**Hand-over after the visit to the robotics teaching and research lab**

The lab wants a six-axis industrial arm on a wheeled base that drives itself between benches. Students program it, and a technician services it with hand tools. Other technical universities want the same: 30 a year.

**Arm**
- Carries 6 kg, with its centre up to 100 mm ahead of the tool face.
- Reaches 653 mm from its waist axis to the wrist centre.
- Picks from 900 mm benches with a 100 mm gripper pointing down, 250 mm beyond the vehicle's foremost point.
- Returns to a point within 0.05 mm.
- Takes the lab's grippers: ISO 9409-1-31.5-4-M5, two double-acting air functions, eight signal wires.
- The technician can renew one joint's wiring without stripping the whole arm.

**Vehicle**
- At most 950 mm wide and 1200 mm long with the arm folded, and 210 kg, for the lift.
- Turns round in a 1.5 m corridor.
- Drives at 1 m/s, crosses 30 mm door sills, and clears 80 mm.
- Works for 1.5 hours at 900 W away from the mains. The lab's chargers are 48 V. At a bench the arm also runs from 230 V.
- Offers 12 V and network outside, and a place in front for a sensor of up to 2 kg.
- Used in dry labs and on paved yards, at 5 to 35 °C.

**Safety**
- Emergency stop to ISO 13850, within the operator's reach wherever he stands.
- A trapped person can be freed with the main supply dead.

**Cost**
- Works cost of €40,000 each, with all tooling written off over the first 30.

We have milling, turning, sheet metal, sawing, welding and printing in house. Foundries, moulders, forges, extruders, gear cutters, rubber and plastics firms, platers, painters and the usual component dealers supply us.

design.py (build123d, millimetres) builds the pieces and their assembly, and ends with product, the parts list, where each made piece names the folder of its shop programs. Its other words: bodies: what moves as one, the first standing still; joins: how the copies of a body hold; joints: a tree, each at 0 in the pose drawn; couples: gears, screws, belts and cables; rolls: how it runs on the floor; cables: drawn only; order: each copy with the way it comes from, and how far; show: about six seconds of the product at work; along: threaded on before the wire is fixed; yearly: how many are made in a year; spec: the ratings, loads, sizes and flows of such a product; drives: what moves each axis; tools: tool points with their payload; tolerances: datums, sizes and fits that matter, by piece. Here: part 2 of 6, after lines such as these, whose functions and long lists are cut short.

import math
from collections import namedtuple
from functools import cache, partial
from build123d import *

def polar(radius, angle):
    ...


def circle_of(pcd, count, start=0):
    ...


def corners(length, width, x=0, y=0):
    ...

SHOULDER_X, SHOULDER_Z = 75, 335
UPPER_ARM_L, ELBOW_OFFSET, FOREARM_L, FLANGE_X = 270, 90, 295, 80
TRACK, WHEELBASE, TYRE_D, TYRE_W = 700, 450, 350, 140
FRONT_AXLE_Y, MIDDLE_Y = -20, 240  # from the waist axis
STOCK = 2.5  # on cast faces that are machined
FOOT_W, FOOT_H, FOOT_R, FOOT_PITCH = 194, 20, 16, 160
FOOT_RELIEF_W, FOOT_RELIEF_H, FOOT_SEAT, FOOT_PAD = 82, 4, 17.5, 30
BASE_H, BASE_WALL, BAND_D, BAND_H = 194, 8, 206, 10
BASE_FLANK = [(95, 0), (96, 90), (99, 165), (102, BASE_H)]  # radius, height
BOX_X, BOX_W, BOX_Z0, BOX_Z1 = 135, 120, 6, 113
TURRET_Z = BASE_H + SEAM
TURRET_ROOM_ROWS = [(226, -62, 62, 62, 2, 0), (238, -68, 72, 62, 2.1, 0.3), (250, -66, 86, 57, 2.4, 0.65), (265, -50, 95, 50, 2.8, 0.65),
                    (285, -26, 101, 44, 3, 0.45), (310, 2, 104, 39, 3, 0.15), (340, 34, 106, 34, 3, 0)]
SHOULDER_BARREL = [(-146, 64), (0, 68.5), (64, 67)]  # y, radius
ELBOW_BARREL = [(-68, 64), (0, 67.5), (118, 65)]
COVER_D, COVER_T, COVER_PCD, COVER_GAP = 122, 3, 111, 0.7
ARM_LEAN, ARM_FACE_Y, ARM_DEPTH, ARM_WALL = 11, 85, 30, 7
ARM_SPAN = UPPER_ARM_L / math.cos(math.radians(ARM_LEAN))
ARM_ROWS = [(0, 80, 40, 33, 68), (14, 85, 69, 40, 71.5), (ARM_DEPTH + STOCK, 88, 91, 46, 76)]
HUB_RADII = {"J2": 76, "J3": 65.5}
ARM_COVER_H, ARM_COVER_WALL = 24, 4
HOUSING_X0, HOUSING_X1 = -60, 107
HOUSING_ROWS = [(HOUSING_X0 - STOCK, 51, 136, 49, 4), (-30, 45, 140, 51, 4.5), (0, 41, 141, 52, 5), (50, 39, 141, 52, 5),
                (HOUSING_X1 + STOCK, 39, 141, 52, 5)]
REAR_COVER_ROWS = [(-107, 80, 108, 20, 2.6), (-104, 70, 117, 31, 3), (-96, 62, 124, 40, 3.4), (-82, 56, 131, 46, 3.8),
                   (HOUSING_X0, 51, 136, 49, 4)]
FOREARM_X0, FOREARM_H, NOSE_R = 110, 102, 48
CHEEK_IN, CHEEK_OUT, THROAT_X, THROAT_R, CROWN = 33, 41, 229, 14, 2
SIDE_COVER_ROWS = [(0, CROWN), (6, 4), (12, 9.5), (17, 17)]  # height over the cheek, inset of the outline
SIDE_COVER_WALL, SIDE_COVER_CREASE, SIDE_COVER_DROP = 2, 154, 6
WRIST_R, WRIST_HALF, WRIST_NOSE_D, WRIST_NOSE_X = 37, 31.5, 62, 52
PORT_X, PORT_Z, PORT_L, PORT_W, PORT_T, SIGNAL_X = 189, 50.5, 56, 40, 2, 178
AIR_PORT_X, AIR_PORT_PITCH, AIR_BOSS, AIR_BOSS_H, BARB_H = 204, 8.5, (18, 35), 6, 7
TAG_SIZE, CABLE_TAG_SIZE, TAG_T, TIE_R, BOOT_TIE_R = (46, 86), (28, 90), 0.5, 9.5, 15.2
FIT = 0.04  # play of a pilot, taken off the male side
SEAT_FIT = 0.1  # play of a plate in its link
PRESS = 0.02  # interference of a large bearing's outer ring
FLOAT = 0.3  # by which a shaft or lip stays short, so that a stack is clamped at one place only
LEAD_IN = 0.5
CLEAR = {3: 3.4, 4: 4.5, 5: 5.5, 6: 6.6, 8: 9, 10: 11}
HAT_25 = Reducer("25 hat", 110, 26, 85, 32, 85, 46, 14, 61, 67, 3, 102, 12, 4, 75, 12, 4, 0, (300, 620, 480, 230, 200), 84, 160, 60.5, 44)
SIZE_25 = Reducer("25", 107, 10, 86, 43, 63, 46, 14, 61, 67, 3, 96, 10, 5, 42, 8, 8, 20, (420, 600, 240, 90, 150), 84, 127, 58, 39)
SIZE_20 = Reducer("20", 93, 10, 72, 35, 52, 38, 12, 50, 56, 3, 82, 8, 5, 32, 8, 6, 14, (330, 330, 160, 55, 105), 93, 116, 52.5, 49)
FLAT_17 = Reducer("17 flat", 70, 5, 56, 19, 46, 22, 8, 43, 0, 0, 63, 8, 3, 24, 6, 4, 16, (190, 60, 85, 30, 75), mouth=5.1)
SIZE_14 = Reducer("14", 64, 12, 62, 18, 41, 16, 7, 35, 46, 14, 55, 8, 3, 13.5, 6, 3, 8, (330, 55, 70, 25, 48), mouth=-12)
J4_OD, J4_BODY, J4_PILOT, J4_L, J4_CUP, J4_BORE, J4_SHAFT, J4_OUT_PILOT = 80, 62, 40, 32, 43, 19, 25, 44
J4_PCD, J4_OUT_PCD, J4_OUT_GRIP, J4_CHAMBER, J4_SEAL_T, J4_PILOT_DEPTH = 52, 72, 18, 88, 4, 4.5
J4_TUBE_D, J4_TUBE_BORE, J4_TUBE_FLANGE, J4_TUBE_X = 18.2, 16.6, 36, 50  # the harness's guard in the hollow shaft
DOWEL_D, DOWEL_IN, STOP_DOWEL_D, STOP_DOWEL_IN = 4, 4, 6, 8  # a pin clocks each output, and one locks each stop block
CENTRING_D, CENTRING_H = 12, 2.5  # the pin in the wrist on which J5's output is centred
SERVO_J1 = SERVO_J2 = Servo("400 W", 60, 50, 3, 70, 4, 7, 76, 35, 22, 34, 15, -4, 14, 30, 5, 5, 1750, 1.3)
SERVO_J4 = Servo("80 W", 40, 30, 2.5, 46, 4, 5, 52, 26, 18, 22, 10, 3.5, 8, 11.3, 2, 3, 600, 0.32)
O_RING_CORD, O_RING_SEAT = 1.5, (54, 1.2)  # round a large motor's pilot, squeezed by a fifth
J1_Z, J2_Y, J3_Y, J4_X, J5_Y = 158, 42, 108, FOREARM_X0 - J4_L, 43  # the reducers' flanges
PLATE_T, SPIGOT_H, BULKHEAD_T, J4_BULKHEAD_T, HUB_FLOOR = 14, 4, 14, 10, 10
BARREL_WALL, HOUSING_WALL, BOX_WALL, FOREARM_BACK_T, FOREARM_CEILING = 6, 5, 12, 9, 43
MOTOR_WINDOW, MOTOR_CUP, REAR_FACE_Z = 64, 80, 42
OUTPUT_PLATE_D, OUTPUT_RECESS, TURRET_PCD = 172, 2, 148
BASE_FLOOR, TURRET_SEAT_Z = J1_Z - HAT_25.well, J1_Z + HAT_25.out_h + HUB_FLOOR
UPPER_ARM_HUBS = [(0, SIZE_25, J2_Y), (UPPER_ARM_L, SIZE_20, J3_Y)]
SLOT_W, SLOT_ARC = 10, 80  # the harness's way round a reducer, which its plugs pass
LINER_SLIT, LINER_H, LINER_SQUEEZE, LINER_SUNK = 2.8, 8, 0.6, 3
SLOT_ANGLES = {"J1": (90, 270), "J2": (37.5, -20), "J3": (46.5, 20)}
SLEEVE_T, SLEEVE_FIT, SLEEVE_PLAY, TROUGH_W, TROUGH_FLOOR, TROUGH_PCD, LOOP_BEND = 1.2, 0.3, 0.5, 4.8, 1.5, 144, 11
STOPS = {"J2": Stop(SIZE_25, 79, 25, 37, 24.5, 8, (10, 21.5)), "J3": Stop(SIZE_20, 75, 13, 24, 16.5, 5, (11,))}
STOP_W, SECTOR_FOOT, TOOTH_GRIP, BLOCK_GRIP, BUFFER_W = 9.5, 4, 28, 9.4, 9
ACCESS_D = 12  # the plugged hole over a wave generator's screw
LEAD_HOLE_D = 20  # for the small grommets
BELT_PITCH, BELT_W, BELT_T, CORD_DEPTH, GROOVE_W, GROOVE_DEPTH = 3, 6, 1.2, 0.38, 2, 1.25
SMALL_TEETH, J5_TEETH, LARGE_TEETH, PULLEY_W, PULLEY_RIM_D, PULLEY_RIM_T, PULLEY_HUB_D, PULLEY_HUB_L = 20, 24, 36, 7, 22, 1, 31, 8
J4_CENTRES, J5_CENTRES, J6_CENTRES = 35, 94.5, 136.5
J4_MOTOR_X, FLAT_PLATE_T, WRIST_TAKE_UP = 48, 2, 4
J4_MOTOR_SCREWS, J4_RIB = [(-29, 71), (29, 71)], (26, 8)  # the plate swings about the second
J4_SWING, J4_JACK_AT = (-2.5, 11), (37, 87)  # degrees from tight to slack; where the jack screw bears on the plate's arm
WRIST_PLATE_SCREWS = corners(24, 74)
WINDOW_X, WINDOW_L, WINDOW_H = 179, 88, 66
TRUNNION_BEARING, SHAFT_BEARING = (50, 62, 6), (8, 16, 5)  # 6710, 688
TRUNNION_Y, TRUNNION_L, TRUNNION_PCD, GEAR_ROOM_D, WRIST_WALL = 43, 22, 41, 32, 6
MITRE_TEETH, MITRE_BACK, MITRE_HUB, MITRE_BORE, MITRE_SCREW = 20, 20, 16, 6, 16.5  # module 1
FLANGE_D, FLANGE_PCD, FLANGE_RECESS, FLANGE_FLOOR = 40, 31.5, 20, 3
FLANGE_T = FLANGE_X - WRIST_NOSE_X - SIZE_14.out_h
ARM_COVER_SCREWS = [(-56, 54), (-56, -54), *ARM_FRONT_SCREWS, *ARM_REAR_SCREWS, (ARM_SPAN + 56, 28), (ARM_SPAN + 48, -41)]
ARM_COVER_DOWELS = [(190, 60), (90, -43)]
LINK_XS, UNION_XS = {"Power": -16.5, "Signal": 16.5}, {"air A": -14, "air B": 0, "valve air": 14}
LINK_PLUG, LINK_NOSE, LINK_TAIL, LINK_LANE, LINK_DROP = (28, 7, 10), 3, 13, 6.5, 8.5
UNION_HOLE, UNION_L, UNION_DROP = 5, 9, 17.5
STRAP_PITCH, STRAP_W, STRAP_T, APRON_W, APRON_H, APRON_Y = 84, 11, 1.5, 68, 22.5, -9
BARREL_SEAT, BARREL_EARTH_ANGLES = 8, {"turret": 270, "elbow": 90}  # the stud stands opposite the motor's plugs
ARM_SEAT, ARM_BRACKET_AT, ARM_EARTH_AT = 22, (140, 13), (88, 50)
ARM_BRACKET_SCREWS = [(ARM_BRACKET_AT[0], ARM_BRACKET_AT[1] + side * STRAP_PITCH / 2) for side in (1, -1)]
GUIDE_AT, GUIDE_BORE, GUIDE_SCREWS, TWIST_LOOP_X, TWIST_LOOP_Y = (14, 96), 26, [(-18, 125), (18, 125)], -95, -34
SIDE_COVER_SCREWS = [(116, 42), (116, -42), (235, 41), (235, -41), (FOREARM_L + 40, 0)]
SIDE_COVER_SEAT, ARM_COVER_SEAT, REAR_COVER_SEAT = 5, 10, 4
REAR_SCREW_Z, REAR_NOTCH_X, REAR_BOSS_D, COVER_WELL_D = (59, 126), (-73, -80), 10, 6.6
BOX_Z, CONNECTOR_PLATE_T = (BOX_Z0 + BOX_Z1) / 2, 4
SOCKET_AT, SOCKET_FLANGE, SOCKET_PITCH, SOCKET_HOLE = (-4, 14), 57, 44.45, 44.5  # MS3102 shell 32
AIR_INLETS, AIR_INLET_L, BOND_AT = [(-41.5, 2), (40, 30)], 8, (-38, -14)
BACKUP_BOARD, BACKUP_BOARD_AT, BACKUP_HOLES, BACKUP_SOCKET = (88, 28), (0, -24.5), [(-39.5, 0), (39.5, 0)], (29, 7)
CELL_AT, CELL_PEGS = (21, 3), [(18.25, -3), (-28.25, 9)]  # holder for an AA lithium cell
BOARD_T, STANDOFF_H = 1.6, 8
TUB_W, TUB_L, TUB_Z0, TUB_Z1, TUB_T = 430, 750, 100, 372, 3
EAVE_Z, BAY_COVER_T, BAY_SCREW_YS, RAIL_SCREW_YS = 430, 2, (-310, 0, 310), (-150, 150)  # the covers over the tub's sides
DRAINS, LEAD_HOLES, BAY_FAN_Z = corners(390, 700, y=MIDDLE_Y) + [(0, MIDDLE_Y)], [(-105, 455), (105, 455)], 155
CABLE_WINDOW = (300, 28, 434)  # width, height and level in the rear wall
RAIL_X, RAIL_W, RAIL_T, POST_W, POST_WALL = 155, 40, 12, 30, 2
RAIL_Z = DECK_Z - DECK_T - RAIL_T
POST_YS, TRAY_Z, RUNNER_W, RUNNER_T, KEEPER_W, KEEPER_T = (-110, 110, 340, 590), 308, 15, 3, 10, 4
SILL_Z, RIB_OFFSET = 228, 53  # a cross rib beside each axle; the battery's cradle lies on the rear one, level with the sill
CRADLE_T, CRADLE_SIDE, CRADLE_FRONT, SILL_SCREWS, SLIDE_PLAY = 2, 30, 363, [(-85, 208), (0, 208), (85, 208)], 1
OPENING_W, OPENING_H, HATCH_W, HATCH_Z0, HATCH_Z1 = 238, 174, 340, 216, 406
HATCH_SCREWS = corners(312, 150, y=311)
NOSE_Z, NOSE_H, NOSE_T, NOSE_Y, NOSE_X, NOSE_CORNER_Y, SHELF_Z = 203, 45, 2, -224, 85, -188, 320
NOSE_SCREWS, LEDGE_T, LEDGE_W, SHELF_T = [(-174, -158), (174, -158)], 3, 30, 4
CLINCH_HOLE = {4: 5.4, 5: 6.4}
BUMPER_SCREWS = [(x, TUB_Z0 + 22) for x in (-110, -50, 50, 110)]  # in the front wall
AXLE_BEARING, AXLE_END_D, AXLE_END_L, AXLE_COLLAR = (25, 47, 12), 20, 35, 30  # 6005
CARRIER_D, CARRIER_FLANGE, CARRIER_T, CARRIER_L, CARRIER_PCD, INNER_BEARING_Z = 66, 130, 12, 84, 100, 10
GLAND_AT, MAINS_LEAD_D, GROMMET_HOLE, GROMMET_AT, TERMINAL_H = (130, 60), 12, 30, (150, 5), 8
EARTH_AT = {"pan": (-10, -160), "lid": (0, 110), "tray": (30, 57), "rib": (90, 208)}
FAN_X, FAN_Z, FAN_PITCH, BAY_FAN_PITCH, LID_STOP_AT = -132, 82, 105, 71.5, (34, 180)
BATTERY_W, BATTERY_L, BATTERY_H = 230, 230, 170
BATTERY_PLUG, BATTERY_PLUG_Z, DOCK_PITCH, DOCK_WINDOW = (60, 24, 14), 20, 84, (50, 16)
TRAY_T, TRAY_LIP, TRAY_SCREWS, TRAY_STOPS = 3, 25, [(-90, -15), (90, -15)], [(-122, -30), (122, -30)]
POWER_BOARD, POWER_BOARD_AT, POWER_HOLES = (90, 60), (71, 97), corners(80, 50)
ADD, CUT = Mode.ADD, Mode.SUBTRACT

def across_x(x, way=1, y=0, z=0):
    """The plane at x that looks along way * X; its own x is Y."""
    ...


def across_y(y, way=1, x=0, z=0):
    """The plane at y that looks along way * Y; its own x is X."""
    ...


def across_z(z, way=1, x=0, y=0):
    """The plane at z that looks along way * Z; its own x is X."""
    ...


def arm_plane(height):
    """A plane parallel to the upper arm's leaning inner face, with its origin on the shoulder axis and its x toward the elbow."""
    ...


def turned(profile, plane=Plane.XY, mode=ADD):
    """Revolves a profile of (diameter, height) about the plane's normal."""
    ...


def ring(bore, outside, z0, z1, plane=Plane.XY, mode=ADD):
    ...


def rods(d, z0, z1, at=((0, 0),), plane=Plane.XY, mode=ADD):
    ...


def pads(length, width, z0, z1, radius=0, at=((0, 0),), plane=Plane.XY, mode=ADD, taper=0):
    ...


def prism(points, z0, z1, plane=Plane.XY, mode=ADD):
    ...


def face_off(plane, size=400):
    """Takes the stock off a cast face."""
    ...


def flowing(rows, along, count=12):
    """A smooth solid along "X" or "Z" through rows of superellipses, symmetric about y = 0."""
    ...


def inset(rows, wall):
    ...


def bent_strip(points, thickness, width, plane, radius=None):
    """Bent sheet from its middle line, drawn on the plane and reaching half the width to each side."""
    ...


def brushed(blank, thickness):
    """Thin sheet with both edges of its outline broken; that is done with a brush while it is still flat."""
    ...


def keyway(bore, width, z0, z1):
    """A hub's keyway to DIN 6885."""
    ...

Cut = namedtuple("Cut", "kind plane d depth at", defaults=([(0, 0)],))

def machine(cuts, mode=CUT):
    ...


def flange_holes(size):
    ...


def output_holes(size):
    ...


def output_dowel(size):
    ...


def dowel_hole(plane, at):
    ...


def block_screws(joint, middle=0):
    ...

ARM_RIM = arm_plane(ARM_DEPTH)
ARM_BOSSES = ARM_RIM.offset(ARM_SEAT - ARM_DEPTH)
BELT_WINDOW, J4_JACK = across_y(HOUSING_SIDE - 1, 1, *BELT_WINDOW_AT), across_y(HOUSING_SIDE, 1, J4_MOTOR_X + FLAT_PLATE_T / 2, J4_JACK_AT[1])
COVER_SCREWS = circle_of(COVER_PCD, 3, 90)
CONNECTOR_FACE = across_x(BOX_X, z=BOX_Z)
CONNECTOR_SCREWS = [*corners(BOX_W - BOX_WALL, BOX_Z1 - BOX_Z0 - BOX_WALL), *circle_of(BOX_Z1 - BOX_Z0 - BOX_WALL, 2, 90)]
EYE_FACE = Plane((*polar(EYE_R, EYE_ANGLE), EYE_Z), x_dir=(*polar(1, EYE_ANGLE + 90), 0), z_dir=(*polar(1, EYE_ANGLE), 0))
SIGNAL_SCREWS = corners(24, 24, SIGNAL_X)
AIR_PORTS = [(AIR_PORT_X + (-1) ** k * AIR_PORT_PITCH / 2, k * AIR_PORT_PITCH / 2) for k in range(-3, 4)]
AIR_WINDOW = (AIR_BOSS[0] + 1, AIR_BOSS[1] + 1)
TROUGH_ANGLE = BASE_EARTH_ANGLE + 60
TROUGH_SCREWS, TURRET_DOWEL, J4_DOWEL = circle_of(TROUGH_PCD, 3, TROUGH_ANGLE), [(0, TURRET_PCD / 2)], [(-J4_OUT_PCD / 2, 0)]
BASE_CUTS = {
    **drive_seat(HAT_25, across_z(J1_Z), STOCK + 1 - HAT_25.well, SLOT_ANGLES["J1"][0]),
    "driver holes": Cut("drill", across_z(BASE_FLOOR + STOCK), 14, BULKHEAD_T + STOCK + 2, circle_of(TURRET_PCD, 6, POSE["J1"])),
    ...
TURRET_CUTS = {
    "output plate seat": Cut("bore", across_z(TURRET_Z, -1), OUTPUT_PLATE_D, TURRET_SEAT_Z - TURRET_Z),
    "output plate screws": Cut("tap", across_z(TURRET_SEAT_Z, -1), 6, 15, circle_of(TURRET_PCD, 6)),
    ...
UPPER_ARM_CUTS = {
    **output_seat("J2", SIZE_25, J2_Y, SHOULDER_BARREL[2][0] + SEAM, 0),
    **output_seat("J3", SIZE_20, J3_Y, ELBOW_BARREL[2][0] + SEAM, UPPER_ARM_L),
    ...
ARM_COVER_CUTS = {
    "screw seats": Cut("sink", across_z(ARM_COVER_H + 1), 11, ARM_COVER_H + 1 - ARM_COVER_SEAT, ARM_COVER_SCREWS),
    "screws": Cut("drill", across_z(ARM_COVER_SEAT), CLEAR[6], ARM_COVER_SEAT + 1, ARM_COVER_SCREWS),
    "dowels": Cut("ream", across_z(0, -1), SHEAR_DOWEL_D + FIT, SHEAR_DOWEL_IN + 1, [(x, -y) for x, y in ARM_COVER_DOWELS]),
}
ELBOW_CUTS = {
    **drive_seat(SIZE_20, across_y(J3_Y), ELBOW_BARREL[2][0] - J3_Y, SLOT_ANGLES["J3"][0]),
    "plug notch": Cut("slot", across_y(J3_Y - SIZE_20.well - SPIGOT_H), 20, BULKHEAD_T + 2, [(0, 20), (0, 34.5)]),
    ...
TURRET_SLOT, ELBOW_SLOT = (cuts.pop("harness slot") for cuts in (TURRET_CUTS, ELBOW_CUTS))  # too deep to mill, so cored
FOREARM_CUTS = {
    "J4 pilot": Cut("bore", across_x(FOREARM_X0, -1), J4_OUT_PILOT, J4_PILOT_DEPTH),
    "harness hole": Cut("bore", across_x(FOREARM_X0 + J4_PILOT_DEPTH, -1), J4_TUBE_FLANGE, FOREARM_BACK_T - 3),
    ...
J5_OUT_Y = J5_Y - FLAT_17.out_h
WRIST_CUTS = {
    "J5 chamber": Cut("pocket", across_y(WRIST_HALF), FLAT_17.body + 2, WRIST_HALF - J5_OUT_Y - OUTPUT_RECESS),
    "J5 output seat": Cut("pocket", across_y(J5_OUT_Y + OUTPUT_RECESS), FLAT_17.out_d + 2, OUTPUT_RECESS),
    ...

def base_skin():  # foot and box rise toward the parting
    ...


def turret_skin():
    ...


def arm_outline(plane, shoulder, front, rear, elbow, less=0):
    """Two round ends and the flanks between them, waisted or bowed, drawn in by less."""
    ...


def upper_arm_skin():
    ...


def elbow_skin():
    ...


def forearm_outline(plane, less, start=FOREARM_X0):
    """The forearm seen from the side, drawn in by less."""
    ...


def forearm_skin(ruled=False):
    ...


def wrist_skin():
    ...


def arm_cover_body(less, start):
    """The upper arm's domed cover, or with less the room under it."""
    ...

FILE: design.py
# ================================================================ cored rooms of the links
@cache
def base_room():
    with BuildPart() as room:
        inside, floor = 2 * (BASE_FLANK[0][0] - BASE_WALL), BASE_FLOOR
        turned([(0, -STOCK - 1), (inside, -STOCK - 1), (inside + 4, floor - BULKHEAD_T), (SIZE_25.seat - 2 * STOCK, floor - BULKHEAD_T),
                (SIZE_25.seat - 2 * STOCK, floor + STOCK), (inside + 6, floor + STOCK), (inside + 10, BASE_H + STOCK + 1), (0, BASE_H + STOCK + 1)])
        fillet([e for e in room.edges().filter_by(GeomType.CIRCLE) if e.radius > 80 and 0 < e.center().Z < BASE_H], 4)
        pads(BOX_W - 2 * BOX_WALL, BOX_Z1 - BOX_Z0 - 2 * BOX_WALL, 50, BOX_X + STOCK + 1, 8, plane=across_x(0, z=BOX_Z))
    return room.part


def barrel_room(link, rows, size, face_y, slot, x=0, z=0):
    """The motor's room behind a round cover, hole and harness slot in the bulkhead, and the reducer's room."""
    (y0, r0), (_, r1), (y2, _) = rows
    floor, lip, hole = face_y - size.well, COVER_PCD - 11, (MOTOR_WINDOW if size.seat == size.od else size.seat) - 2 * STOCK
    back = floor - BULKHEAD_T - (size.seat == size.od) * SPIGOT_H
    turned([(0, y0 - STOCK - 1), (lip, y0 - STOCK - 1), (lip, y0 + 14), (2 * (r0 - BARREL_WALL) + 4, y0 + 23),
            (2 * (r1 - BARREL_WALL), min(-10, back - 14)), (2 * (r1 - BARREL_WALL) - 2, back - 4), (2 * (r1 - BARREL_WALL) - 8, back),
            (hole, back), (hole, floor + STOCK), (size.chamber - 2 * STOCK, floor + STOCK), (size.chamber - 2 * STOCK, y2 + STOCK + 1),
            (0, y2 + STOCK + 1)], across_y(0, x=x, z=z))
    for angle in (0, 180, BARREL_EARTH_ANGLES[link]):  # bosses for bracket and earth stud
        end = Plane(across_y(y0, -1, x, z).location * Rot(0, 0, angle))
        pads(40, 13, -24, STOCK - COVER_T - BARREL_SEAT, 6, [(STRAP_PITCH / 2 + 14, 0)], end, CUT)
    machine({"harness slot": slot._replace(plane=slot.plane.offset(3), depth=slot.depth + 3)}, ADD)


@cache
def turret_room():
    with BuildPart() as room:
        add(flowing(TURRET_ROOM_ROWS, "Z"))
        rods(140, J2_Y - SIZE_25.well - BULKHEAD_T - 1, 80, plane=across_y(0, x=SHOULDER_X, z=SHOULDER_Z), mode=CUT)
        mouth = OUTPUT_PLATE_D - 2 * STOCK
        turned([(0, TURRET_Z - STOCK - 1), (mouth, TURRET_Z - STOCK - 1), (mouth, TURRET_SEAT_Z - STOCK), (132, TURRET_SEAT_Z - STOCK),
                (130, 231), (0, 231)])
        barrel_room("turret", SHOULDER_BARREL, SIZE_25, J2_Y, TURRET_SLOT, SHOULDER_X, SHOULDER_Z)
    return room.part


def seam_boss(at, plane, height, width):
    """A boss at the upper arm's seam, which runs out to the nearest wall."""
    x, y = at
    outward = math.degrees(math.atan2(y, x - min(max(x, 0), ARM_SPAN)))
    with BuildSketch(Plane(plane.location * Pos(x, y) * Rot(0, 0, outward))) as boss:
        SlotCenterPoint((15, 0), (0, 0), width)
    extrude(boss.sketch, height, dir=plane.z_dir, mode=CUT)


@cache
def upper_arm_room():
    with BuildPart() as room:
        low, middle, rim = ARM_ROWS
        loft([arm_outline(arm_plane(height), *row[1:], less)
              for height, row, less in ((ARM_WALL, low, 4), (18, middle, ARM_WALL), (rim[0] + 1, rim, ARM_WALL))])
        for z, size, face_y in UPPER_ARM_HUBS:
            top = face_y + size.out_h + HUB_FLOOR
            turned([(0, face_y), (size.chamber + 18, face_y), (size.chamber + 14, top - 1), (size.out_pcd + 22, top - 1),
                    (size.out_pcd + 18, top + STOCK), (0, top + STOCK)], across_y(0, z=z), CUT)
        for at in ARM_COVER_SCREWS + ARM_COVER_DOWELS:
            seam_boss(at, ARM_RIM.offset(5), -ARM_DEPTH - 5, 15)
        rods(13, -ARM_SEAT, STOCK, [*ARM_BRACKET_SCREWS, ARM_EARTH_AT], ARM_BOSSES, CUT)
    return room.part


@cache
def arm_cover_room():
    with BuildPart() as room:
        add(arm_cover_body(ARM_COVER_WALL + 1, -STOCK - 1))
        for at in ARM_COVER_SCREWS + ARM_COVER_DOWELS:
            seam_boss(at, across_z(-5), ARM_COVER_H + 5, 18)
    return room.part


@cache
def elbow_room():
    with BuildPart() as room:
        rows = inset(HOUSING_ROWS, HOUSING_WALL)
        add(flowing([(rows[0][0] - 1, *rows[0][1:]), *rows[1:3], (J4_X - J4_BULKHEAD_T - 1.5, *rows[3][1:])], "X", 7))
        for y, z in J4_MOTOR_SCREWS:  # a rib ties each boss to the side wall; the corner under it is cored out
            pads(*J4_RIB, J4_MOTOR_X + FLAT_PLATE_T + 2, J4_X, 3, [(y + math.copysign(J4_RIB[0] / 2 - 3, y), z)], across_x(0), CUT)
        rods(13, J4_MOTOR_X, J4_X, J4_MOTOR_SCREWS, across_x(0), CUT)
        for z, width in ((REAR_SCREW_Z[0] - 8, 14), (REAR_SCREW_Z[1] + 8, 54)):
            pads(width, 26, HOUSING_X0 - 10, HOUSING_X0 + 8, 5, [(0, z)], across_x(0), CUT)
        pads(2 * J4_MOTOR_X + 9, 47, 31, 70, 3, [(2, 0)])
        pads(20, 26, 42.5, 70, 3, [(J4_MOTOR_X + 6, 0)])
        rods(12, -9, 0, plane=J4_JACK, mode=CUT)
        barrel_room("elbow", ELBOW_BARREL, SIZE_20, J3_Y, ELBOW_SLOT)
        mouth = J4_CHAMBER - 2 * STOCK
        turned([(0, 60), (J4_PILOT - 2 * STOCK, 60), (J4_PILOT - 2 * STOCK, J4_X + STOCK), (mouth, J4_X + STOCK),
                (mouth, HOUSING_X1 + STOCK + 1), (0, HOUSING_X1 + STOCK + 1)], across_x(0, z=ELBOW_OFFSET))
    return room.part


@cache
def forearm_room():
    with BuildPart() as room:
        x0, x1 = FOREARM_X0 + FOREARM_BACK_T, THROAT_X - 5
        pads(x1 - x0, 2 * CHEEK_OUT - 12, -FOREARM_CEILING, FOREARM_CEILING, at=[((x0 + x1) / 2, 0)])
        fillet(room.edges(), 4)
        pads(WINDOW_L, WINDOW_H, -CHEEK_OUT - STOCK - 1, CHEEK_OUT + STOCK + 1, 3, [(WINDOW_X, 0)], across_y(0))
    return room.part


@cache
def wrist_room():
    with BuildPart() as room:
        side, nose, gears, floor = WRIST_HALF + STOCK + 1, WRIST_NOSE_X + STOCK + 1, GEAR_ROOM_D - 2 * STOCK, J5_OUT_Y + OUTPUT_RECESS + STOCK
        rods(gears, -side, J5_OUT_Y - WRIST_WALL - STOCK, plane=across_y(0).rotated((0, 180, 0)))
        rods(WRIST_CUTS["J5 chamber"].d - 2 * STOCK, floor, side, plane=across_y(0))
        rods(WRIST_CUTS["J6 shaft way"].d - 2 * STOCK - 1, 0, nose, plane=across_x(0))
        rods(SIZE_14.pilot - 2 * STOCK, WRIST_NOSE_X - SIZE_14.pilot_h + STOCK, nose, plane=across_x(0))
    return room.part


@cache
def fork_room(stock=0):
    """The gap between the cheeks, cored with stock and then milled."""
    with BuildPart() as room:
        pads(160 - 2 * stock, 2 * (CHEEK_IN - stock), -60, 60, THROAT_R - stock, [(THROAT_X + 80, 0)])
    return room.part


# ================================================================ links and covers
def make_base():
    with BuildPart() as base:
        add(base_skin())
        add(base_room(), mode=CUT)
        for face in (across_z(0, -1), across_z(BASE_H), CONNECTOR_FACE):
            face_off(face)
        pads(FOOT_RELIEF_W, 2 * FOOT_W, 0, FOOT_RELIEF_H, mode=CUT)
        machine(BASE_CUTS)
    return base.part


def make_turret():
    with BuildPart() as turret:
        add(turret_skin())
        add(turret_room(), mode=CUT)
        face_off(across_z(TURRET_Z, -1))
        for end in ("chamber", "cover recess"):
            face_off(TURRET_CUTS[end].plane, 140)
        face_off(EYE_FACE, 60)
        machine(TURRET_CUTS)
    return turret.part


def make_upper_arm():
    with BuildPart() as arm:
        add(upper_arm_skin())
        add(upper_arm_room(), mode=CUT)
        face_off(ARM_RIM, 800)
        for joint, (z, size, face_y) in zip(("J2", "J3"), UPPER_ARM_HUBS):
            face_off(UPPER_ARM_CUTS[f"{joint} chamber"].plane, 2 * HUB_RADII[joint] + 1)
            face_off(across_y(face_y + size.out_h + HUB_FLOOR, z=z), size.out_pcd + 24)
        machine(UPPER_ARM_CUTS)
    return arm.part


def make_upper_arm_cover():
    with BuildPart() as cover:
        add(arm_cover_body(0, -STOCK))
        add(arm_cover_room(), mode=CUT)
        face_off(across_z(0, -1), 800)
        machine(ARM_COVER_CUTS)
    return cover.part


def make_elbow_housing():
    with BuildPart() as housing:
        add(elbow_skin())
        add(elbow_room(), mode=CUT)
        for end in ("chamber", "cover recess", "J4 chamber"):
            face_off(ELBOW_CUTS[end].plane)
        pads(140, 110, 0, 2 * STOCK, plane=across_x(HOUSING_X0, -1, z=REAR_FACE_Z + 55), mode=CUT)
        machine(ELBOW_CUTS)
        pads(MOTOR_WINDOW, MOTOR_WINDOW, -BULKHEAD_T - 2, 0, 10, plane=ELBOW_CUTS["plug notch"].plane, mode=CUT)
    return housing.part


def make_forearm():
    with BuildPart() as forearm:
        add(forearm_skin())
        add([forearm_room(), fork_room()], mode=CUT)
        for face in (across_x(FOREARM_X0, -1), across_y(CHEEK_OUT), across_y(-CHEEK_OUT, -1)):
            face_off(face, 800)
        face_off(across_z(PORT_Z, x=PORT_X), 80)
        machine(FOREARM_CUTS)
        pads(*AIR_WINDOW, PORT_Z - 9, PORT_Z, 5, [(AIR_PORT_X, 0)], mode=CUT)
    return forearm.part


def make_wrist_housing():
    with BuildPart() as housing:
        add(wrist_skin())
        for face in (across_y(WRIST_HALF), across_y(-WRIST_HALF, -1), across_x(WRIST_NOSE_X)):
            face_off(face)
        machine(WRIST_CUTS)
    return housing.part


def make_round_cover():
    with BuildPart() as cover:
        rods(COVER_D, 0, COVER_T)
        rods(CLEAR[3], 0, COVER_T, COVER_SCREWS, mode=CUT)
    return cover.part


def make_rear_cover():
    screws, seat = [(0, z) for z in REAR_SCREW_Z], HOUSING_X0 - REAR_COVER_SEAT

    def run_out(width, ends):
        """From each screw out through the nearest wall, and from its end back."""
        for z, end in zip(REAR_SCREW_Z, ends):
            with BuildSketch(across_x(end, z=z)) as slot:
                SlotCenterPoint((0, math.copysign(10, z - ELBOW_OFFSET)), (0, 0), width)
            extrude(slot.sketch, 60, dir=(-1, 0, 0), mode=CUT)

    with BuildPart() as room:
        rows = inset(REAR_COVER_ROWS, 2.5)
        add(flowing([(place + shift, *rest) for (place, *rest), shift in zip(rows, (2.5, 2, 1, 0, 1))], "X"))
        run_out(REAR_BOSS_D, [HOUSING_X0 + 2] * 2)
    with BuildPart() as cover:
        add(flowing(REAR_COVER_ROWS, "X"))
        add(room.part, mode=CUT)
        rods(CLEAR[3], seat, HOUSING_X0, screws, across_x(0), CUT)
        rods(COVER_WELL_D, seat - 50, seat, screws, across_x(0), CUT)
        run_out(COVER_WELL_D, REAR_NOTCH_X)  # each screw's well opens with a square lip
    return cover.part


def side_cover_body(wall):
    """The forearm cover's bevelled body, which falls away toward the seam; with a wall, the room under it."""
    top = SIDE_COVER_ROWS[-1][0]
    with BuildPart() as body:
        loft([forearm_outline(across_z(height - wall * max(height / top, 0.3)), less + wall * (1 - 0.5 * height / top), FOREARM_X0 + wall)
              for height, less in SIDE_COVER_ROWS])
        slope = [(FOREARM_X0 - 1, top - wall - SIDE_COVER_DROP), (2 * SIDE_COVER_CREASE - FOREARM_X0, top - wall + SIDE_COVER_DROP)]
        prism([*slope, (FOREARM_X0 - 1, 2 * top)], -60, 60, Plane.XZ, CUT)
    return body.part


def make_forearm_cover():
    with BuildPart() as room:
        add(side_cover_body(SIDE_COVER_WALL))
        rods(9, -2, 20, SIDE_COVER_SCREWS, mode=CUT)
    with BuildPart() as cover:
        add(side_cover_body(0))
        add(room.part, mode=CUT)
        rods(CLEAR[3], 0, SIDE_COVER_SEAT, SIDE_COVER_SCREWS, mode=CUT)
        rods(COVER_WELL_D, SIDE_COVER_SEAT, 20, SIDE_COVER_SCREWS, mode=CUT)
    return cover.part


# ================================================================ turned and flat pieces of the arm
def eased(profile, *where):
    """A turned profile with lead-in chamfers on the corners of these numbers."""
    points = []
    for k, (d, z) in enumerate(profile):
        beside = (profile[k - 1], profile[(k + 1) % len(profile)])
        points += [(d + 2 * LEAD_IN * ((e > d) - (e < d)), z + LEAD_IN * ((h > z) - (h < z))) for e, h in beside] if k in where else [(d, z)]
    return points


MOTOR_FACE = across_z(-PLATE_T - SPIGOT_H, -1)


def motor_plate_profile(size):
    """A cup round the motor, whose skirt stands on the floor of the harness's well. The smallest is milled out square."""
    face, low, recess, (gland, gland_h) = MOTOR_FACE.origin.Z, -size.well - SPIGOT_H, -size.pilot_h - 1, O_RING_SEAT
    pilot, pilot_end = SERVO_J1.pilot, face + SERVO_J1.pilot_h + 1
    inside = [(size.pilot, 0), (size.pilot, recess), (22, recess), (22, pilot_end), (pilot, pilot_end), (pilot, face + gland_h + 0.3),
              (pilot + 0.6, face + gland_h), (gland, face + gland_h), (gland, face)]
    if size.seat == size.od:
        return eased([*inside[:-1], (gland, low), (size.od - SEAT_FIT, low), (size.od - SEAT_FIT, 0)], 0, 2, 9, 10)
    return eased([*inside, (MOTOR_CUP, face), (MOTOR_CUP, low), (size.seat - SEAT_FIT, low), (size.seat - SEAT_FIT, -size.well),
                  (size.od, -size.well), (size.od, 0)], 0, 2, 10, 11, 14)


def motor_plate_cuts(size):
    return {"reducer screws": Cut("drill", across_z(0), CLEAR[size.screw], size.well + SPIGOT_H + 1, flange_holes(size)),
            "motor screws": Cut("tap", MOTOR_FACE, SERVO_J1.screw, 10, circle_of(SERVO_J1.pcd, 4, 45))}


def motor_plate(size):
    with BuildPart() as plate:
        turned(motor_plate_profile(size))
        if size.seat == size.od:
            pads(MOTOR_WINDOW, MOTOR_WINDOW, 0, size.well, 10, plane=MOTOR_FACE, mode=CUT)
        machine(motor_plate_cuts(size))
    return plate.part

def make_j1_motor_plate():
    return motor_plate(HAT_25)


def make_large_motor_plate():
    return motor_plate(SIZE_25)


def make_j3_motor_plate():
    return motor_plate(SIZE_20)


OUTPUT_PLATE_PROFILE = eased([(0, HUB_FLOOR), (0, 0), (HAT_25.out_d, 0), (HAT_25.out_d, -OUTPUT_RECESS),
                              (OUTPUT_PLATE_D - SEAT_FIT, -OUTPUT_RECESS), (OUTPUT_PLATE_D - SEAT_FIT, HUB_FLOOR)], 3, 4, 5)
OUTPUT_PLATE_CUTS = {"output screws": Cut("drill", across_z(HUB_FLOOR), CLEAR[HAT_25.out_screw], HUB_FLOOR + 1, output_holes(HAT_25)),
                     "dowels": Cut("ream", across_z(HUB_FLOOR), DOWEL_D, HUB_FLOOR + OUTPUT_RECESS + 1, output_dowel(HAT_25) + TURRET_DOWEL),
                     "turret screws": Cut("drill", across_z(HUB_FLOOR), CLEAR[6], HUB_FLOOR + OUTPUT_RECESS + 0.5, circle_of(TURRET_PCD, 6)),
                     "access hole": Cut("tap", across_z(HUB_FLOOR), ACCESS_D, HUB_FLOOR + 4),
                     "harness slot": Cut("arc", across_z(HUB_FLOOR), SLOT_W, HUB_FLOOR + OUTPUT_RECESS + 0.5, (HAT_25.cable_r, SLOT_ANGLES["J1"][1]))}


def make_j1_output_plate():
    with BuildPart() as plate:
        turned(OUTPUT_PLATE_PROFILE)
        machine(OUTPUT_PLATE_CUTS)
    return plate.part


def harness_channel(joint, size):
    """A ring channel in which the loops roll in single file. The lines are slipped in sideways through a slit in its outer wall."""
    bore, inner, outer = size.od + SLEEVE_FIT, 2 * size.cable_r - TROUGH_W, 2 * size.cable_r + TROUGH_W
    floor, top, angle = TROUGH_FLOOR - size.well, size.out_h - OUTPUT_RECESS - SLEEVE_PLAY, SLOT_ANGLES[joint][0]
    turned([(bore, top), (bore, -size.well), (outer + 2 * SLEEVE_T, -size.well), (outer + 2 * SLEEVE_T, top), (outer, top), (outer, floor),
            (inner, floor), (inner, top)])
    machine({"harness slot": Cut("arc", across_z(floor), TROUGH_W - 0.4, TROUGH_FLOOR, (size.cable_r, angle))})
    pads(TROUGH_W, TROUGH_W, -size.well, top, at=[(outer / 2, 0)], plane=Plane.XY.rotated((0, 0, angle)), mode=CUT)


def harness_sleeve(joint):  # the upper arm shuts it in, and two pegs in the ends of the bulkhead's slot keep it from turning
    size = STOPS[joint].size
    with BuildPart() as part:
        harness_channel(joint, size)
        pegs = [polar(size.cable_r, SLOT_ANGLES[joint][0] + side * (SLOT_ARC / 2 + 0.5)) for side in (1, -1)]
        rods(TROUGH_W + 2, 0.5 - size.well - LINER_SUNK, -size.well, pegs)
    return part.part


def make_j2_harness_sleeve():
    return harness_sleeve("J2")


def make_j3_harness_sleeve():
    return harness_sleeve("J3")


def make_j1_harness_trough():
    floor = across_z(-HAT_25.well)
    with BuildPart() as trough:
        with BuildSketch(floor):
            with PolarLocations(TROUGH_PCD / 2 - 4, 3, TROUGH_ANGLE):
                SlotCenterToCenter(8, 12)
        extrude(amount=TROUGH_FLOOR)
        harness_channel("J1", HAT_25)
        rods(CLEAR[4], 0, TROUGH_FLOOR, TROUGH_SCREWS, floor, CUT)
    return trough.part


def slot_liner(size):  # a rubber hairpin: slipped over the lines and pushed into their slot, it grips each of them
    with BuildPart() as liner:
        with BuildSketch():
            for width, beyond, mode in ((SLOT_W + LINER_SQUEEZE, 0, ADD), (LINER_SLIT, 10, CUT)):
                SlotArc(Edge.make_circle(size.cable_r, start_angle=-SLOT_ARC / 2, end_angle=SLOT_ARC / 2 + beyond), width, mode=mode)
        extrude(amount=LINER_H, dir=(0, 0, 1))
    return liner.part


def make_j1_slot_liner():
    return slot_liner(HAT_25)


def make_j2_slot_liner():
    return slot_liner(SIZE_25)


def make_j3_slot_liner():
    return slot_liner(SIZE_20)


APRON = across_y(APRON_Y, -1)


def make_connector_bracket():  # a strap whose apron holds the harness's two sockets and three tube unions
    middle, apron = STRAP_T / 2, APRON_Y + STRAP_T / 2
    with BuildPart() as bracket:
        with BuildSketch():
            SlotCenterToCenter(STRAP_PITCH, STRAP_W)
        extrude(amount=STRAP_T)
        bent_strip([(0, middle), (apron, middle), (apron, -APRON_H)], STRAP_T, APRON_W, Plane.YZ)
        rods(CLEAR[4], 0, STRAP_T, circle_of(STRAP_PITCH, 2), mode=CUT)
        pads(LINK_PLUG[0] + 0.2, LINK_PLUG[1] + 0.2, -STRAP_T, 0, at=[(x, -LINK_DROP) for x in LINK_XS.values()], plane=APRON, mode=CUT)
        rods(UNION_HOLE, -STRAP_T, 0, [(x, -UNION_DROP) for x in UNION_XS.values()], APRON, CUT)
    return bracket.part


J4_TUBE_COLLAR, J4_TUBE_SEAT, J4_TUBE_END = (FOREARM_X0 + x for x in (3 + FLOAT / 2, J4_PILOT_DEPTH, FOREARM_BACK_T))
J4_TUBE_PROFILE = eased([(J4_TUBE_BORE + 4, J4_TUBE_END), (J4_TUBE_BORE, J4_TUBE_END - 2), (J4_TUBE_BORE, J4_TUBE_X + 1),
                         (J4_TUBE_BORE + 0.6, J4_TUBE_X), (J4_TUBE_D, J4_TUBE_X), (J4_TUBE_D, J4_TUBE_COLLAR),
                         (J4_OUT_PILOT - 2, J4_TUBE_COLLAR), (J4_OUT_PILOT - 2, J4_TUBE_SEAT), (J4_TUBE_FLANGE + PRESS, J4_TUBE_SEAT),
                         (J4_TUBE_FLANGE + PRESS, J4_TUBE_END)], 9)


def make_j4_guard_tube():  # keeps the harness off the fast input shaft; pressed into the forearm, and shut in by the reducer
    with BuildPart() as tube:
        turned(J4_TUBE_PROFILE)
    return tube.part


def make_j4_harness_guide():  # its wide eye carries the twist loop clear of the motor, and lets the lines turn
    (_, level), (reach, _) = GUIDE_SCREWS
    with BuildPart() as guide:
        pads(2 * reach + 10, 18, 0, FLAT_PLATE_T, 3, [(0, level - 5)])
        pads(14, 16, 0, FLAT_PLATE_T, 3, [(0, REAR_SCREW_Z[1] + 1)], mode=CUT)
        rods(GROMMET_HOLE + 8, 0, FLAT_PLATE_T, [GUIDE_AT])
        rods(GROMMET_HOLE, 0, FLAT_PLATE_T, [GUIDE_AT], mode=CUT)
        rods(CLEAR[3], 0, FLAT_PLATE_T, GUIDE_SCREWS, mode=CUT)
    return guide.part


def make_j4_seal():  # oiled felt, stretched over the reducer; the seam squeezes it by a quarter
    with BuildPart() as seal:
        ring(J4_OD - 2, FOREARM_H - 1, 0, J4_SEAL_T)
    return seal.part


def sector_outline(joint, half_angle, short=0):
    """A length of the ring on the reducer's screw circle; each end stands short of its radius by so much."""
    inner = STOPS[joint].size.pcd / 2 - BUFFER_W / 2
    a, b = (half_angle - math.degrees(math.asin(short / radius)) for radius in (inner, inner + STOP_W))
    with BuildSketch() as sketch:
        with BuildLine():
            near, far = CenterArc((0, 0), inner, -a, 2 * a), CenterArc((0, 0), inner + STOP_W, -b, 2 * b)
            Line(near @ 0, far @ 0)
            Line(near @ 1, far @ 1)
        make_face()
    return sketch.sketch.face()


def tooth_height(joint):
    size = STOPS[joint].size
    return size.out_h - OUTPUT_RECESS - size.flange - 1


def sector_cuts(joint):
    """The reducer's screws also hold its stop sector: through the foot, and where one falls there, through the tooth."""
    size, foot, tooth, *_ = STOPS[joint]
    angles, top = {at: abs(math.degrees(math.atan2(at[1], at[0]))) for at in flange_holes(size)}, tooth_height(joint)
    in_foot, in_tooth = [at for at, a in angles.items() if tooth < a < foot], [at for at, a in angles.items() if a < tooth]
    cuts = {"foot screws": Cut("drill", across_z(SECTOR_FOOT), CLEAR[size.screw], SECTOR_FOOT + 1, in_foot),
            "tooth screw's seat": Cut("sink", across_z(top), 12, top - TOOTH_GRIP, in_tooth),
            "tooth screws": Cut("drill", across_z(TOOTH_GRIP), CLEAR[size.screw], TOOTH_GRIP + 1, in_tooth)}
    return {name: cut for name, cut in cuts.items() if cut.at}


def block_cuts(joint):
    seat = across_z(STOPS[joint].block_h)
    return {"screws": Cut("tap", seat, 5, 12, block_screws(joint)),
            "dowel": Cut("ream", seat, STOP_DOWEL_D, STOP_DOWEL_IN, [(STOPS[joint].size.pcd / 2, 0)])}


def stop_sector(joint):
    with BuildPart() as sector:
        extrude(sector_outline(joint, STOPS[joint].foot), SECTOR_FOOT, dir=(0, 0, 1))
        extrude(sector_outline(joint, STOPS[joint].tooth), tooth_height(joint), dir=(0, 0, 1))
        machine(sector_cuts(joint))
    return sector.part


def stop_block(joint):
    with BuildPart() as block:
        extrude(sector_outline(joint, STOPS[joint].block, STOPS[joint].buffer), STOPS[joint].block_h, dir=(0, 0, 1))
        machine(block_cuts(joint))
    return block.part


def make_j2_stop_sector():
    return stop_sector("J2")


def make_j3_stop_sector():
    return stop_sector("J3")


def make_j2_stop_block():
    return stop_block("J2")


def make_j3_stop_block():
    return stop_block("J3")


def pulley_d(teeth):
    return round(teeth * BELT_PITCH / math.pi - 2 * CORD_DEPTH, 2)


def belt_grooves(teeth, z0, width=PULLEY_W):
    with BuildSketch(across_z(z0)) as grooves:
        with PolarLocations(pulley_d(teeth) / 2 - GROOVE_DEPTH + GROOVE_W, teeth):
            SlotOverall(2 * GROOVE_W, GROOVE_W)
    extrude(grooves.sketch, width, mode=CUT)


PULLEY_L = PULLEY_RIM_T + PULLEY_W
SMALL_PULLEY_PROFILE = eased([(SERVO_J4.shaft, PULLEY_L), (SERVO_J4.shaft, 0), (PULLEY_RIM_D, 0), (PULLEY_RIM_D, PULLEY_RIM_T),
                              (pulley_d(SMALL_TEETH), PULLEY_RIM_T), (pulley_d(SMALL_TEETH), PULLEY_L)], 1)
J5_PULLEY_PROFILE = eased([(SERVO_J4.shaft, PULLEY_L), (SERVO_J4.shaft, 0), (pulley_d(J5_TEETH), 0), (pulley_d(J5_TEETH), PULLEY_L)], 1)
LARGE_PULLEY_L, PULLEY_CONE = PULLEY_W + 2, 2.4  # the cone on its free end opens the belt
LARGE_PULLEY_PROFILE = eased([(J4_SHAFT, LARGE_PULLEY_L), (J4_SHAFT, -PULLEY_HUB_L), (PULLEY_HUB_D, -PULLEY_HUB_L), (PULLEY_HUB_D, 0),
                              (pulley_d(LARGE_TEETH), 0), (pulley_d(LARGE_TEETH), LARGE_PULLEY_L - PULLEY_CONE),
                              (pulley_d(LARGE_TEETH) - 2 * PULLEY_CONE, LARGE_PULLEY_L)], 0, 1)
LARGE_PULLEY_CUTS = {"set screw": Cut("tap", across_x(PULLEY_HUB_D / 2, z=-PULLEY_HUB_L / 2), 3, 5)}


def make_small_pulley():
    with BuildPart() as pulley:
        turned(SMALL_PULLEY_PROFILE)
        belt_grooves(SMALL_TEETH, PULLEY_RIM_T)
        keyway(SERVO_J4.shaft, SERVO_J4.key, 0, PULLEY_L)
    return pulley.part


def make_j5_pulley():  # without a rim, since the motor's pulley guides the belt
    with BuildPart() as pulley:
        turned(J5_PULLEY_PROFILE)
        belt_grooves(J5_TEETH, 0, PULLEY_L)
        keyway(SERVO_J4.shaft, SERVO_J4.key, 0, PULLEY_L)
    return pulley.part


def make_j4_pulley():
    with BuildPart() as pulley:
        turned(LARGE_PULLEY_PROFILE)
        belt_grooves(LARGE_TEETH, 0, LARGE_PULLEY_L)
        machine(LARGE_PULLEY_CUTS)
    return pulley.part


def make_pulley_cap():
    with BuildPart() as cap:
        ring(3.2, PULLEY_RIM_D, 0, PULLEY_RIM_T)
    return cap.part


def small_motor_holes():
    rods(SERVO_J4.pilot + 0.3, 0, FLAT_PLATE_T, mode=CUT)
    rods(CLEAR[SERVO_J4.screw], 0, FLAT_PLATE_T, circle_of(SERVO_J4.pcd, 4, 45), mode=CUT)


def make_j4_motor_plate():  # it swings about one screw and is locked by the other; a jack screw on its arm tensions the belt
    lock, pivot, jack = (Vector(z - ELBOW_OFFSET + J4_CENTRES, -y) for y, z in (*J4_MOTOR_SCREWS, J4_JACK_AT))
    swing = Edge.make_circle((lock - pivot).length, Plane(pivot), *(90 + angle for angle in J4_SWING))
    with BuildPart() as plate:
        with BuildSketch():
            RectangleRounded(SERVO_J4.frame + 2, SERVO_J4.frame + 2, 3)
            with Locations((pivot.X - 3, (lock.Y + jack.Y) / 2)):
                RectangleRounded(18, lock.Y - jack.Y, 5)
            with Locations((jack.X - 8, jack.Y + 3.5)):
                RectangleRounded(26, 7, 2)
            SlotArc(swing, 11)
            SlotArc(swing, CLEAR[5], mode=CUT)
            with Locations(pivot):
                Circle(CLEAR[5] / 2, mode=CUT)
        extrude(amount=FLAT_PLATE_T)
        small_motor_holes()
    return plate.part


def make_wrist_motor_plate():  # the slots tension the belt
    with BuildPart() as plate:
        with BuildSketch():
            RectangleRounded(SERVO_J4.frame + 2, 2 * WRIST_PLATE_SCREWS[0][1] + 9, 3)
            with Locations(*WRIST_PLATE_SCREWS):
                SlotCenterToCenter(WRIST_TAKE_UP, CLEAR[3], mode=CUT)
        extrude(amount=FLAT_PLATE_T)
        small_motor_holes()
    return plate.part


# Trunnion, cross shaft and mitre gears are measured from the wrist centre.
TRUNNION_TIP = TRUNNION_Y - TRUNNION_L
PULLEY_Y = CHEEK_OUT + SERVO_J4.shoulder
TRUNNION_D, SHAFT_SEAT, SHAFT_D = TRUNNION_BEARING[0] + PRESS / 2, SHAFT_BEARING[1] - PRESS / 2, SHAFT_BEARING[0] + PRESS / 4
TRUNNION_PROFILE = eased([(SHAFT_SEAT, TRUNNION_Y), (SHAFT_SEAT, TRUNNION_Y - SHAFT_BEARING[2]), (14, TRUNNION_Y - SHAFT_BEARING[2]),
                          (14, TRUNNION_TIP + SHAFT_BEARING[2]), (SHAFT_SEAT, TRUNNION_TIP + SHAFT_BEARING[2]),
                          (SHAFT_SEAT, TRUNNION_TIP), (GEAR_ROOM_D - FIT, TRUNNION_TIP), (GEAR_ROOM_D - FIT, WRIST_HALF),
                          (TRUNNION_D, WRIST_HALF), (TRUNNION_D, CHEEK_OUT + FLOAT), (53, CHEEK_OUT + FLOAT), (53, TRUNNION_Y)], 0, 5, 6, 8, 11)
TRUNNION_CUTS = {"screw seats": Cut("sink", across_z(TRUNNION_Y), 6, 3.5, circle_of(TRUNNION_PCD, 4, 45)),
                 "screws": Cut("drill", across_z(TRUNNION_Y - 3.5), CLEAR[3], 9, circle_of(TRUNNION_PCD, 4, 45))}
SHAFT_TIP, SHAFT_END, SHAFT_FLAT = 10, PULLEY_Y + PULLEY_L - FLOAT, 0.5
CROSS_SHAFT_PROFILE = eased([(0, SHAFT_END), (0, SHAFT_TIP), (MITRE_BORE - FIT / 2, SHAFT_TIP), (MITRE_BORE - FIT / 2, MITRE_BACK), (10, MITRE_BACK),
                             (10, TRUNNION_TIP), (SHAFT_D, TRUNNION_TIP), (SHAFT_D, SHAFT_END)], 2, 7)
CROSS_SHAFT_CUTS = {"end screw": Cut("tap", across_z(SHAFT_END), 3, 8),
                    "key seat": Cut("slot", across_x(SHAFT_D / 2, z=PULLEY_Y + PULLEY_L / 2), 2, 1.2, circle_of(4, 2, 90))}
FLANGE_PROFILE = eased([(0, FLANGE_FLOOR), (0, -2), (SIZE_14.out_bore - FIT, -2), (SIZE_14.out_bore - FIT, 0), (FLANGE_D, 0), (FLANGE_D, FLANGE_T),
                        (FLANGE_RECESS, FLANGE_T), (FLANGE_RECESS, FLANGE_FLOOR)], 2, 5, 6)
FLANGE_CUTS = {"tool screws": Cut("tap", across_z(FLANGE_T), 5, 10, circle_of(FLANGE_PCD, 4, 45)),
               "tool pin": Cut("ream", across_z(FLANGE_T), 5, 7, [polar(FLANGE_PCD / 2, 90)]),
               "screws": Cut("drill", across_z(FLANGE_FLOOR), CLEAR[3], FLANGE_FLOOR + 0.5, output_holes(SIZE_14))}
FLANGE_DOWEL = dowel_hole(across_z(0, -1), output_dowel(SIZE_14))


def gear_flat(z):
    pads(2, MITRE_BORE, z - 2, z + 2, at=[(MITRE_BORE / 2 - SHAFT_FLAT + 1, 0)], mode=CUT)


def make_trunnion():
    with BuildPart() as trunnion:
        turned(TRUNNION_PROFILE)
        machine(TRUNNION_CUTS)
    return trunnion.part


CENTRING_PIN_PROFILE = eased([(0, CENTRING_H), (0, FLOAT - WRIST_WALL), (CENTRING_D + 1.5 * PRESS, FLOAT - WRIST_WALL), (CENTRING_D + 1.5 * PRESS, 0),
                              (FLAT_17.out_bore - FIT / 2, 0), (FLAT_17.out_bore - FIT / 2, CENTRING_H)], 2, 5)


def make_j5_centring_pin():  # its hole is reamed in line with the trunnion's bore, and its head enters the reducer's output
    with BuildPart() as pin:
        turned(CENTRING_PIN_PROFILE)
    return pin.part


def make_cross_shaft():
    with BuildPart() as shaft:
        turned(CROSS_SHAFT_PROFILE)
        gear_flat(MITRE_SCREW)
        machine(CROSS_SHAFT_CUTS)
    return shaft.part


def make_tool_flange():  # ISO 9409-1-31.5-4-M5; the recess is 6 deep above the screw heads
    with BuildPart() as flange:
        turned(FLANGE_PROFILE)
        machine({**FLANGE_CUTS, "dowel": FLANGE_DOWEL})
    return flange.part


CONNECTOR_PLATE_CUTS = {
    "socket screws": Cut("tap", across_z(CONNECTOR_PLATE_T), 4, CONNECTOR_PLATE_T + 1.5, corners(SOCKET_PITCH, SOCKET_PITCH, *SOCKET_AT)),
    "air inlets": Cut("tap", across_z(CONNECTOR_PLATE_T), 8, CONNECTOR_PLATE_T + 3, AIR_INLETS),
    "earth stud": Cut("tap", across_z(CONNECTOR_PLATE_T), 4, CONNECTOR_PLATE_T + 1.5, [BOND_AT]),
    "standoffs": Cut("ream", across_z(CONNECTOR_PLATE_T), 4.2, CONNECTOR_PLATE_T + 1, [(x, y + BACKUP_BOARD_AT[1]) for x, y in BACKUP_HOLES])}


def make_connector_plate():
    with BuildPart() as plate:
        pads(BOX_W, BOX_Z1 - BOX_Z0, 0, CONNECTOR_PLATE_T, 6)
        rods(CLEAR[4], 0, CONNECTOR_PLATE_T, CONNECTOR_SCREWS, mode=CUT)
        rods(SOCKET_HOLE, 0, CONNECTOR_PLATE_T, [SOCKET_AT], mode=CUT)
        machine(CONNECTOR_PLATE_CUTS)
    return plate.part


PORT_PLATE_CUTS = {"socket": Cut("sink", across_z(0, -1), 20, PORT_T + 0.5, [(SIGNAL_X, 0)]),
                   "screws": Cut("drill", across_z(0, -1), CLEAR[3], PORT_T + 0.5, SIGNAL_SCREWS),
                   "air ports": Cut("tap", across_z(-AIR_BOSS_H, -1), 5, AIR_BOSS_H + PORT_T + 2, AIR_PORTS)}


def make_port_plate():
    with BuildPart() as plate:
        pads(PORT_L, PORT_W, 0, PORT_T, 4, [(PORT_X, 0)])
        pads(*AIR_BOSS, -AIR_BOSS_H, 0, 5, [(AIR_PORT_X, 0)])
        machine(PORT_PLATE_CUTS)
    return plate.part


def hang_tag(width, length):
    with BuildPart() as tag:
        pads(width, length, 0, TAG_T, 2, [(0, 8 - length / 2)])
        rods(3, 0, TAG_T, mode=CUT)
    return tag.part


def make_tag():
    return hang_tag(*TAG_SIZE)


def make_cable_tag():
    return hang_tag(*CABLE_TAG_SIZE)


def circuit_board(size, holes):
    with BuildPart() as board:
        pads(*size, 0, BOARD_T)
        rods(3.2, 0, BOARD_T, holes, mode=CUT)
    return board.part


def make_encoder_backup_board():
    with BuildPart() as board:
        add(circuit_board(BACKUP_BOARD, BACKUP_HOLES))
        rods(2.6, 0, BOARD_T, CELL_PEGS, mode=CUT)
    return board.part


def make_distribution_board():
    return circuit_board(POWER_BOARD, POWER_HOLES)


# ================================================================ frame and body of the platform
AXLE_Z, AXLE_YS = TYRE_D / 2, (FRONT_AXLE_Y, FRONT_AXLE_Y + WHEELBASE)
CARRIER_SCREWS = circle_of(CARRIER_PCD, 4, 45)


def unit_screws(size, x=0, y=0):
    """The two screws under an electrical unit, on a diagonal."""
    return corners(size[0] - 14, size[1] - 14, x, y)[::2]


def screws_under(units):
    return [hole for _, size, _, places in units.values() for at in places for hole in unit_screws(size, *at)]


BATTERY_SCREWS = corners(BATTERY_W - 40, BATTERY_H - 40, y=SILL_Z + BATTERY_H / 2)
BAY_SCREWS, RAIL_SCREWS = [(y, TUB_Z1 - 12) for y in BAY_SCREW_YS], [(y, RAIL_Z + 7) for y in RAIL_SCREW_YS]
BAY_FAN_SCREWS = corners(BAY_FAN_PITCH, BAY_FAN_PITCH, y=BAY_FAN_Z)
DOCK_SCREWS = [(side * DOCK_PITCH / 2, 0) for side in (-1, 1)]


def tub_as_cut():
    side, floor = (TUB_W - TUB_T) / 2, TUB_Z0 + TUB_T / 2
    with BuildPart() as tub:
        bent_strip([(-side, TUB_Z1), (-side, floor), (side, floor), (side, TUB_Z1)], TUB_T, TUB_L, across_y(MIDDLE_Y, -1))
        for y in AXLE_YS:
            rods(AXLE_BEARING[1] + 1, -TUB_W, TUB_W, plane=across_x(0, y=y, z=AXLE_Z), mode=CUT)
            rods(CLEAR[8], -TUB_W, TUB_W, CARRIER_SCREWS, across_x(0, y=y, z=AXLE_Z), CUT)
        rods(CLINCH_HOLE[4], -TUB_W, TUB_W, BAY_SCREWS, across_x(0, y=MIDDLE_Y), CUT)
        rods(8, TUB_Z0, TUB_Z0 + TUB_T, DRAINS, mode=CUT)
    return tub.part


def make_tub():
    return brushed(tub_as_cut(), TUB_T)


LEDGE_ZS = (NOSE_Z - NOSE_T, SHELF_Z - SHELF_T)


def end_wall():
    """It carries the rails on its shoulders, and rises between them to the deck."""
    inner = RAIL_X - RAIL_W / 2 - 0.5
    with BuildPart() as wall:
        half = [(TUB_W / 2, TUB_Z0), (TUB_W / 2, EAVE_Z), (RAIL_X + RAIL_W / 2, RAIL_Z), (inner, RAIL_Z), (inner, RAIL_Z + RAIL_T - 0.5)]
        prism(half + [(-x, z) for x, z in half[::-1]], 0, TUB_T)
        fillet(wall.edges().filter_by(Axis.Z).group_by(Axis.Y)[0], 2 * TUB_T)
    return wall.part


def make_front_wall():
    with BuildPart() as wall:
        add(end_wall())
        rods(CLEAR[8], 0, TUB_T, BUMPER_SCREWS, mode=CUT)
        rods(LEAD_HOLE_D, 0, TUB_T, LEAD_HOLES, mode=CUT)
    return wall.part


BAY_VENT_W, BAY_VENT_L, BAY_VENT_XS = 4, 56, range(-96, 97, 8)


def make_rear_wall():  # with the opening for battery and tray, a slit for the tray's edges, and cooling slots
    with BuildPart() as wall:
        add(end_wall())
        pads(OPENING_W, OPENING_H, 0, TUB_T, 5, [(0, SILL_Z + OPENING_H / 2)], mode=CUT)
        pads(TRAY_W + 3 * SLIDE_PLAY, TRAY_T + 2 * SLIDE_PLAY, 0, TUB_T, at=[(0, TRAY_Z + TRAY_T / 2)], mode=CUT)
        rods(CLEAR[4], 0, TUB_T, BAY_FAN_SCREWS, mode=CUT)
        rods(CLEAR[5], 0, TUB_T, SILL_SCREWS, mode=CUT)
        with BuildSketch(), Locations([(x, BAY_FAN_Z) for x in BAY_VENT_XS]):
            SlotOverall(BAY_VENT_L, BAY_VENT_W, rotation=90)
        extrude(amount=TUB_T, mode=CUT)
        pads(*CABLE_WINDOW[:2], 0, TUB_T, 10, [(0, CABLE_WINDOW[2])], mode=CUT)
        rods(CLINCH_HOLE[5], 0, TUB_T, HATCH_SCREWS, mode=CUT)
    return wall.part


def make_cross_rib():
    side, floor, mitre = TUB_W / 2 - TUB_T, TUB_Z0 + TUB_T, 8
    with BuildPart() as rib:
        half = [(side - mitre, floor), (side, floor + mitre), (side, SILL_Z - CRADLE_T)]
        prism(half + [(-x, z) for x, z in half[::-1]], 0, TUB_T)
        pads(300, 50, 0, TUB_T, 20, [(0, (floor + SILL_Z) / 2)], mode=CUT)
        rods(CLEAR[4], 0, TUB_T, [EARTH_AT["rib"]], mode=CUT)
    return rib.part


def make_battery_hatch():  # its ends are bent out as grips
    middle, grip = TUB_T / 2, polar(25, 45)
    with BuildPart() as hatch:
        half = [(HATCH_W / 2, middle), (HATCH_W / 2 + grip[0], middle - grip[1])]
        bent_strip([(-x, z) for x, z in half[::-1]] + half, TUB_T, HATCH_Z1 - HATCH_Z0, across_y((HATCH_Z0 + HATCH_Z1) / 2, -1))
        rods(CLEAR[6], 0, TUB_T, HATCH_SCREWS, mode=CUT)
        rods(CLEAR[8], 0, TUB_T, BATTERY_SCREWS, mode=CUT)
    return hatch.part


BAY_COVER_CUTS = {"rail screws": Cut("drill", across_x(RAIL_X + RAIL_W / 2, -1), CLEAR[4], BAY_COVER_T + 0.5, [(y, -z) for y, z in RAIL_SCREWS])}
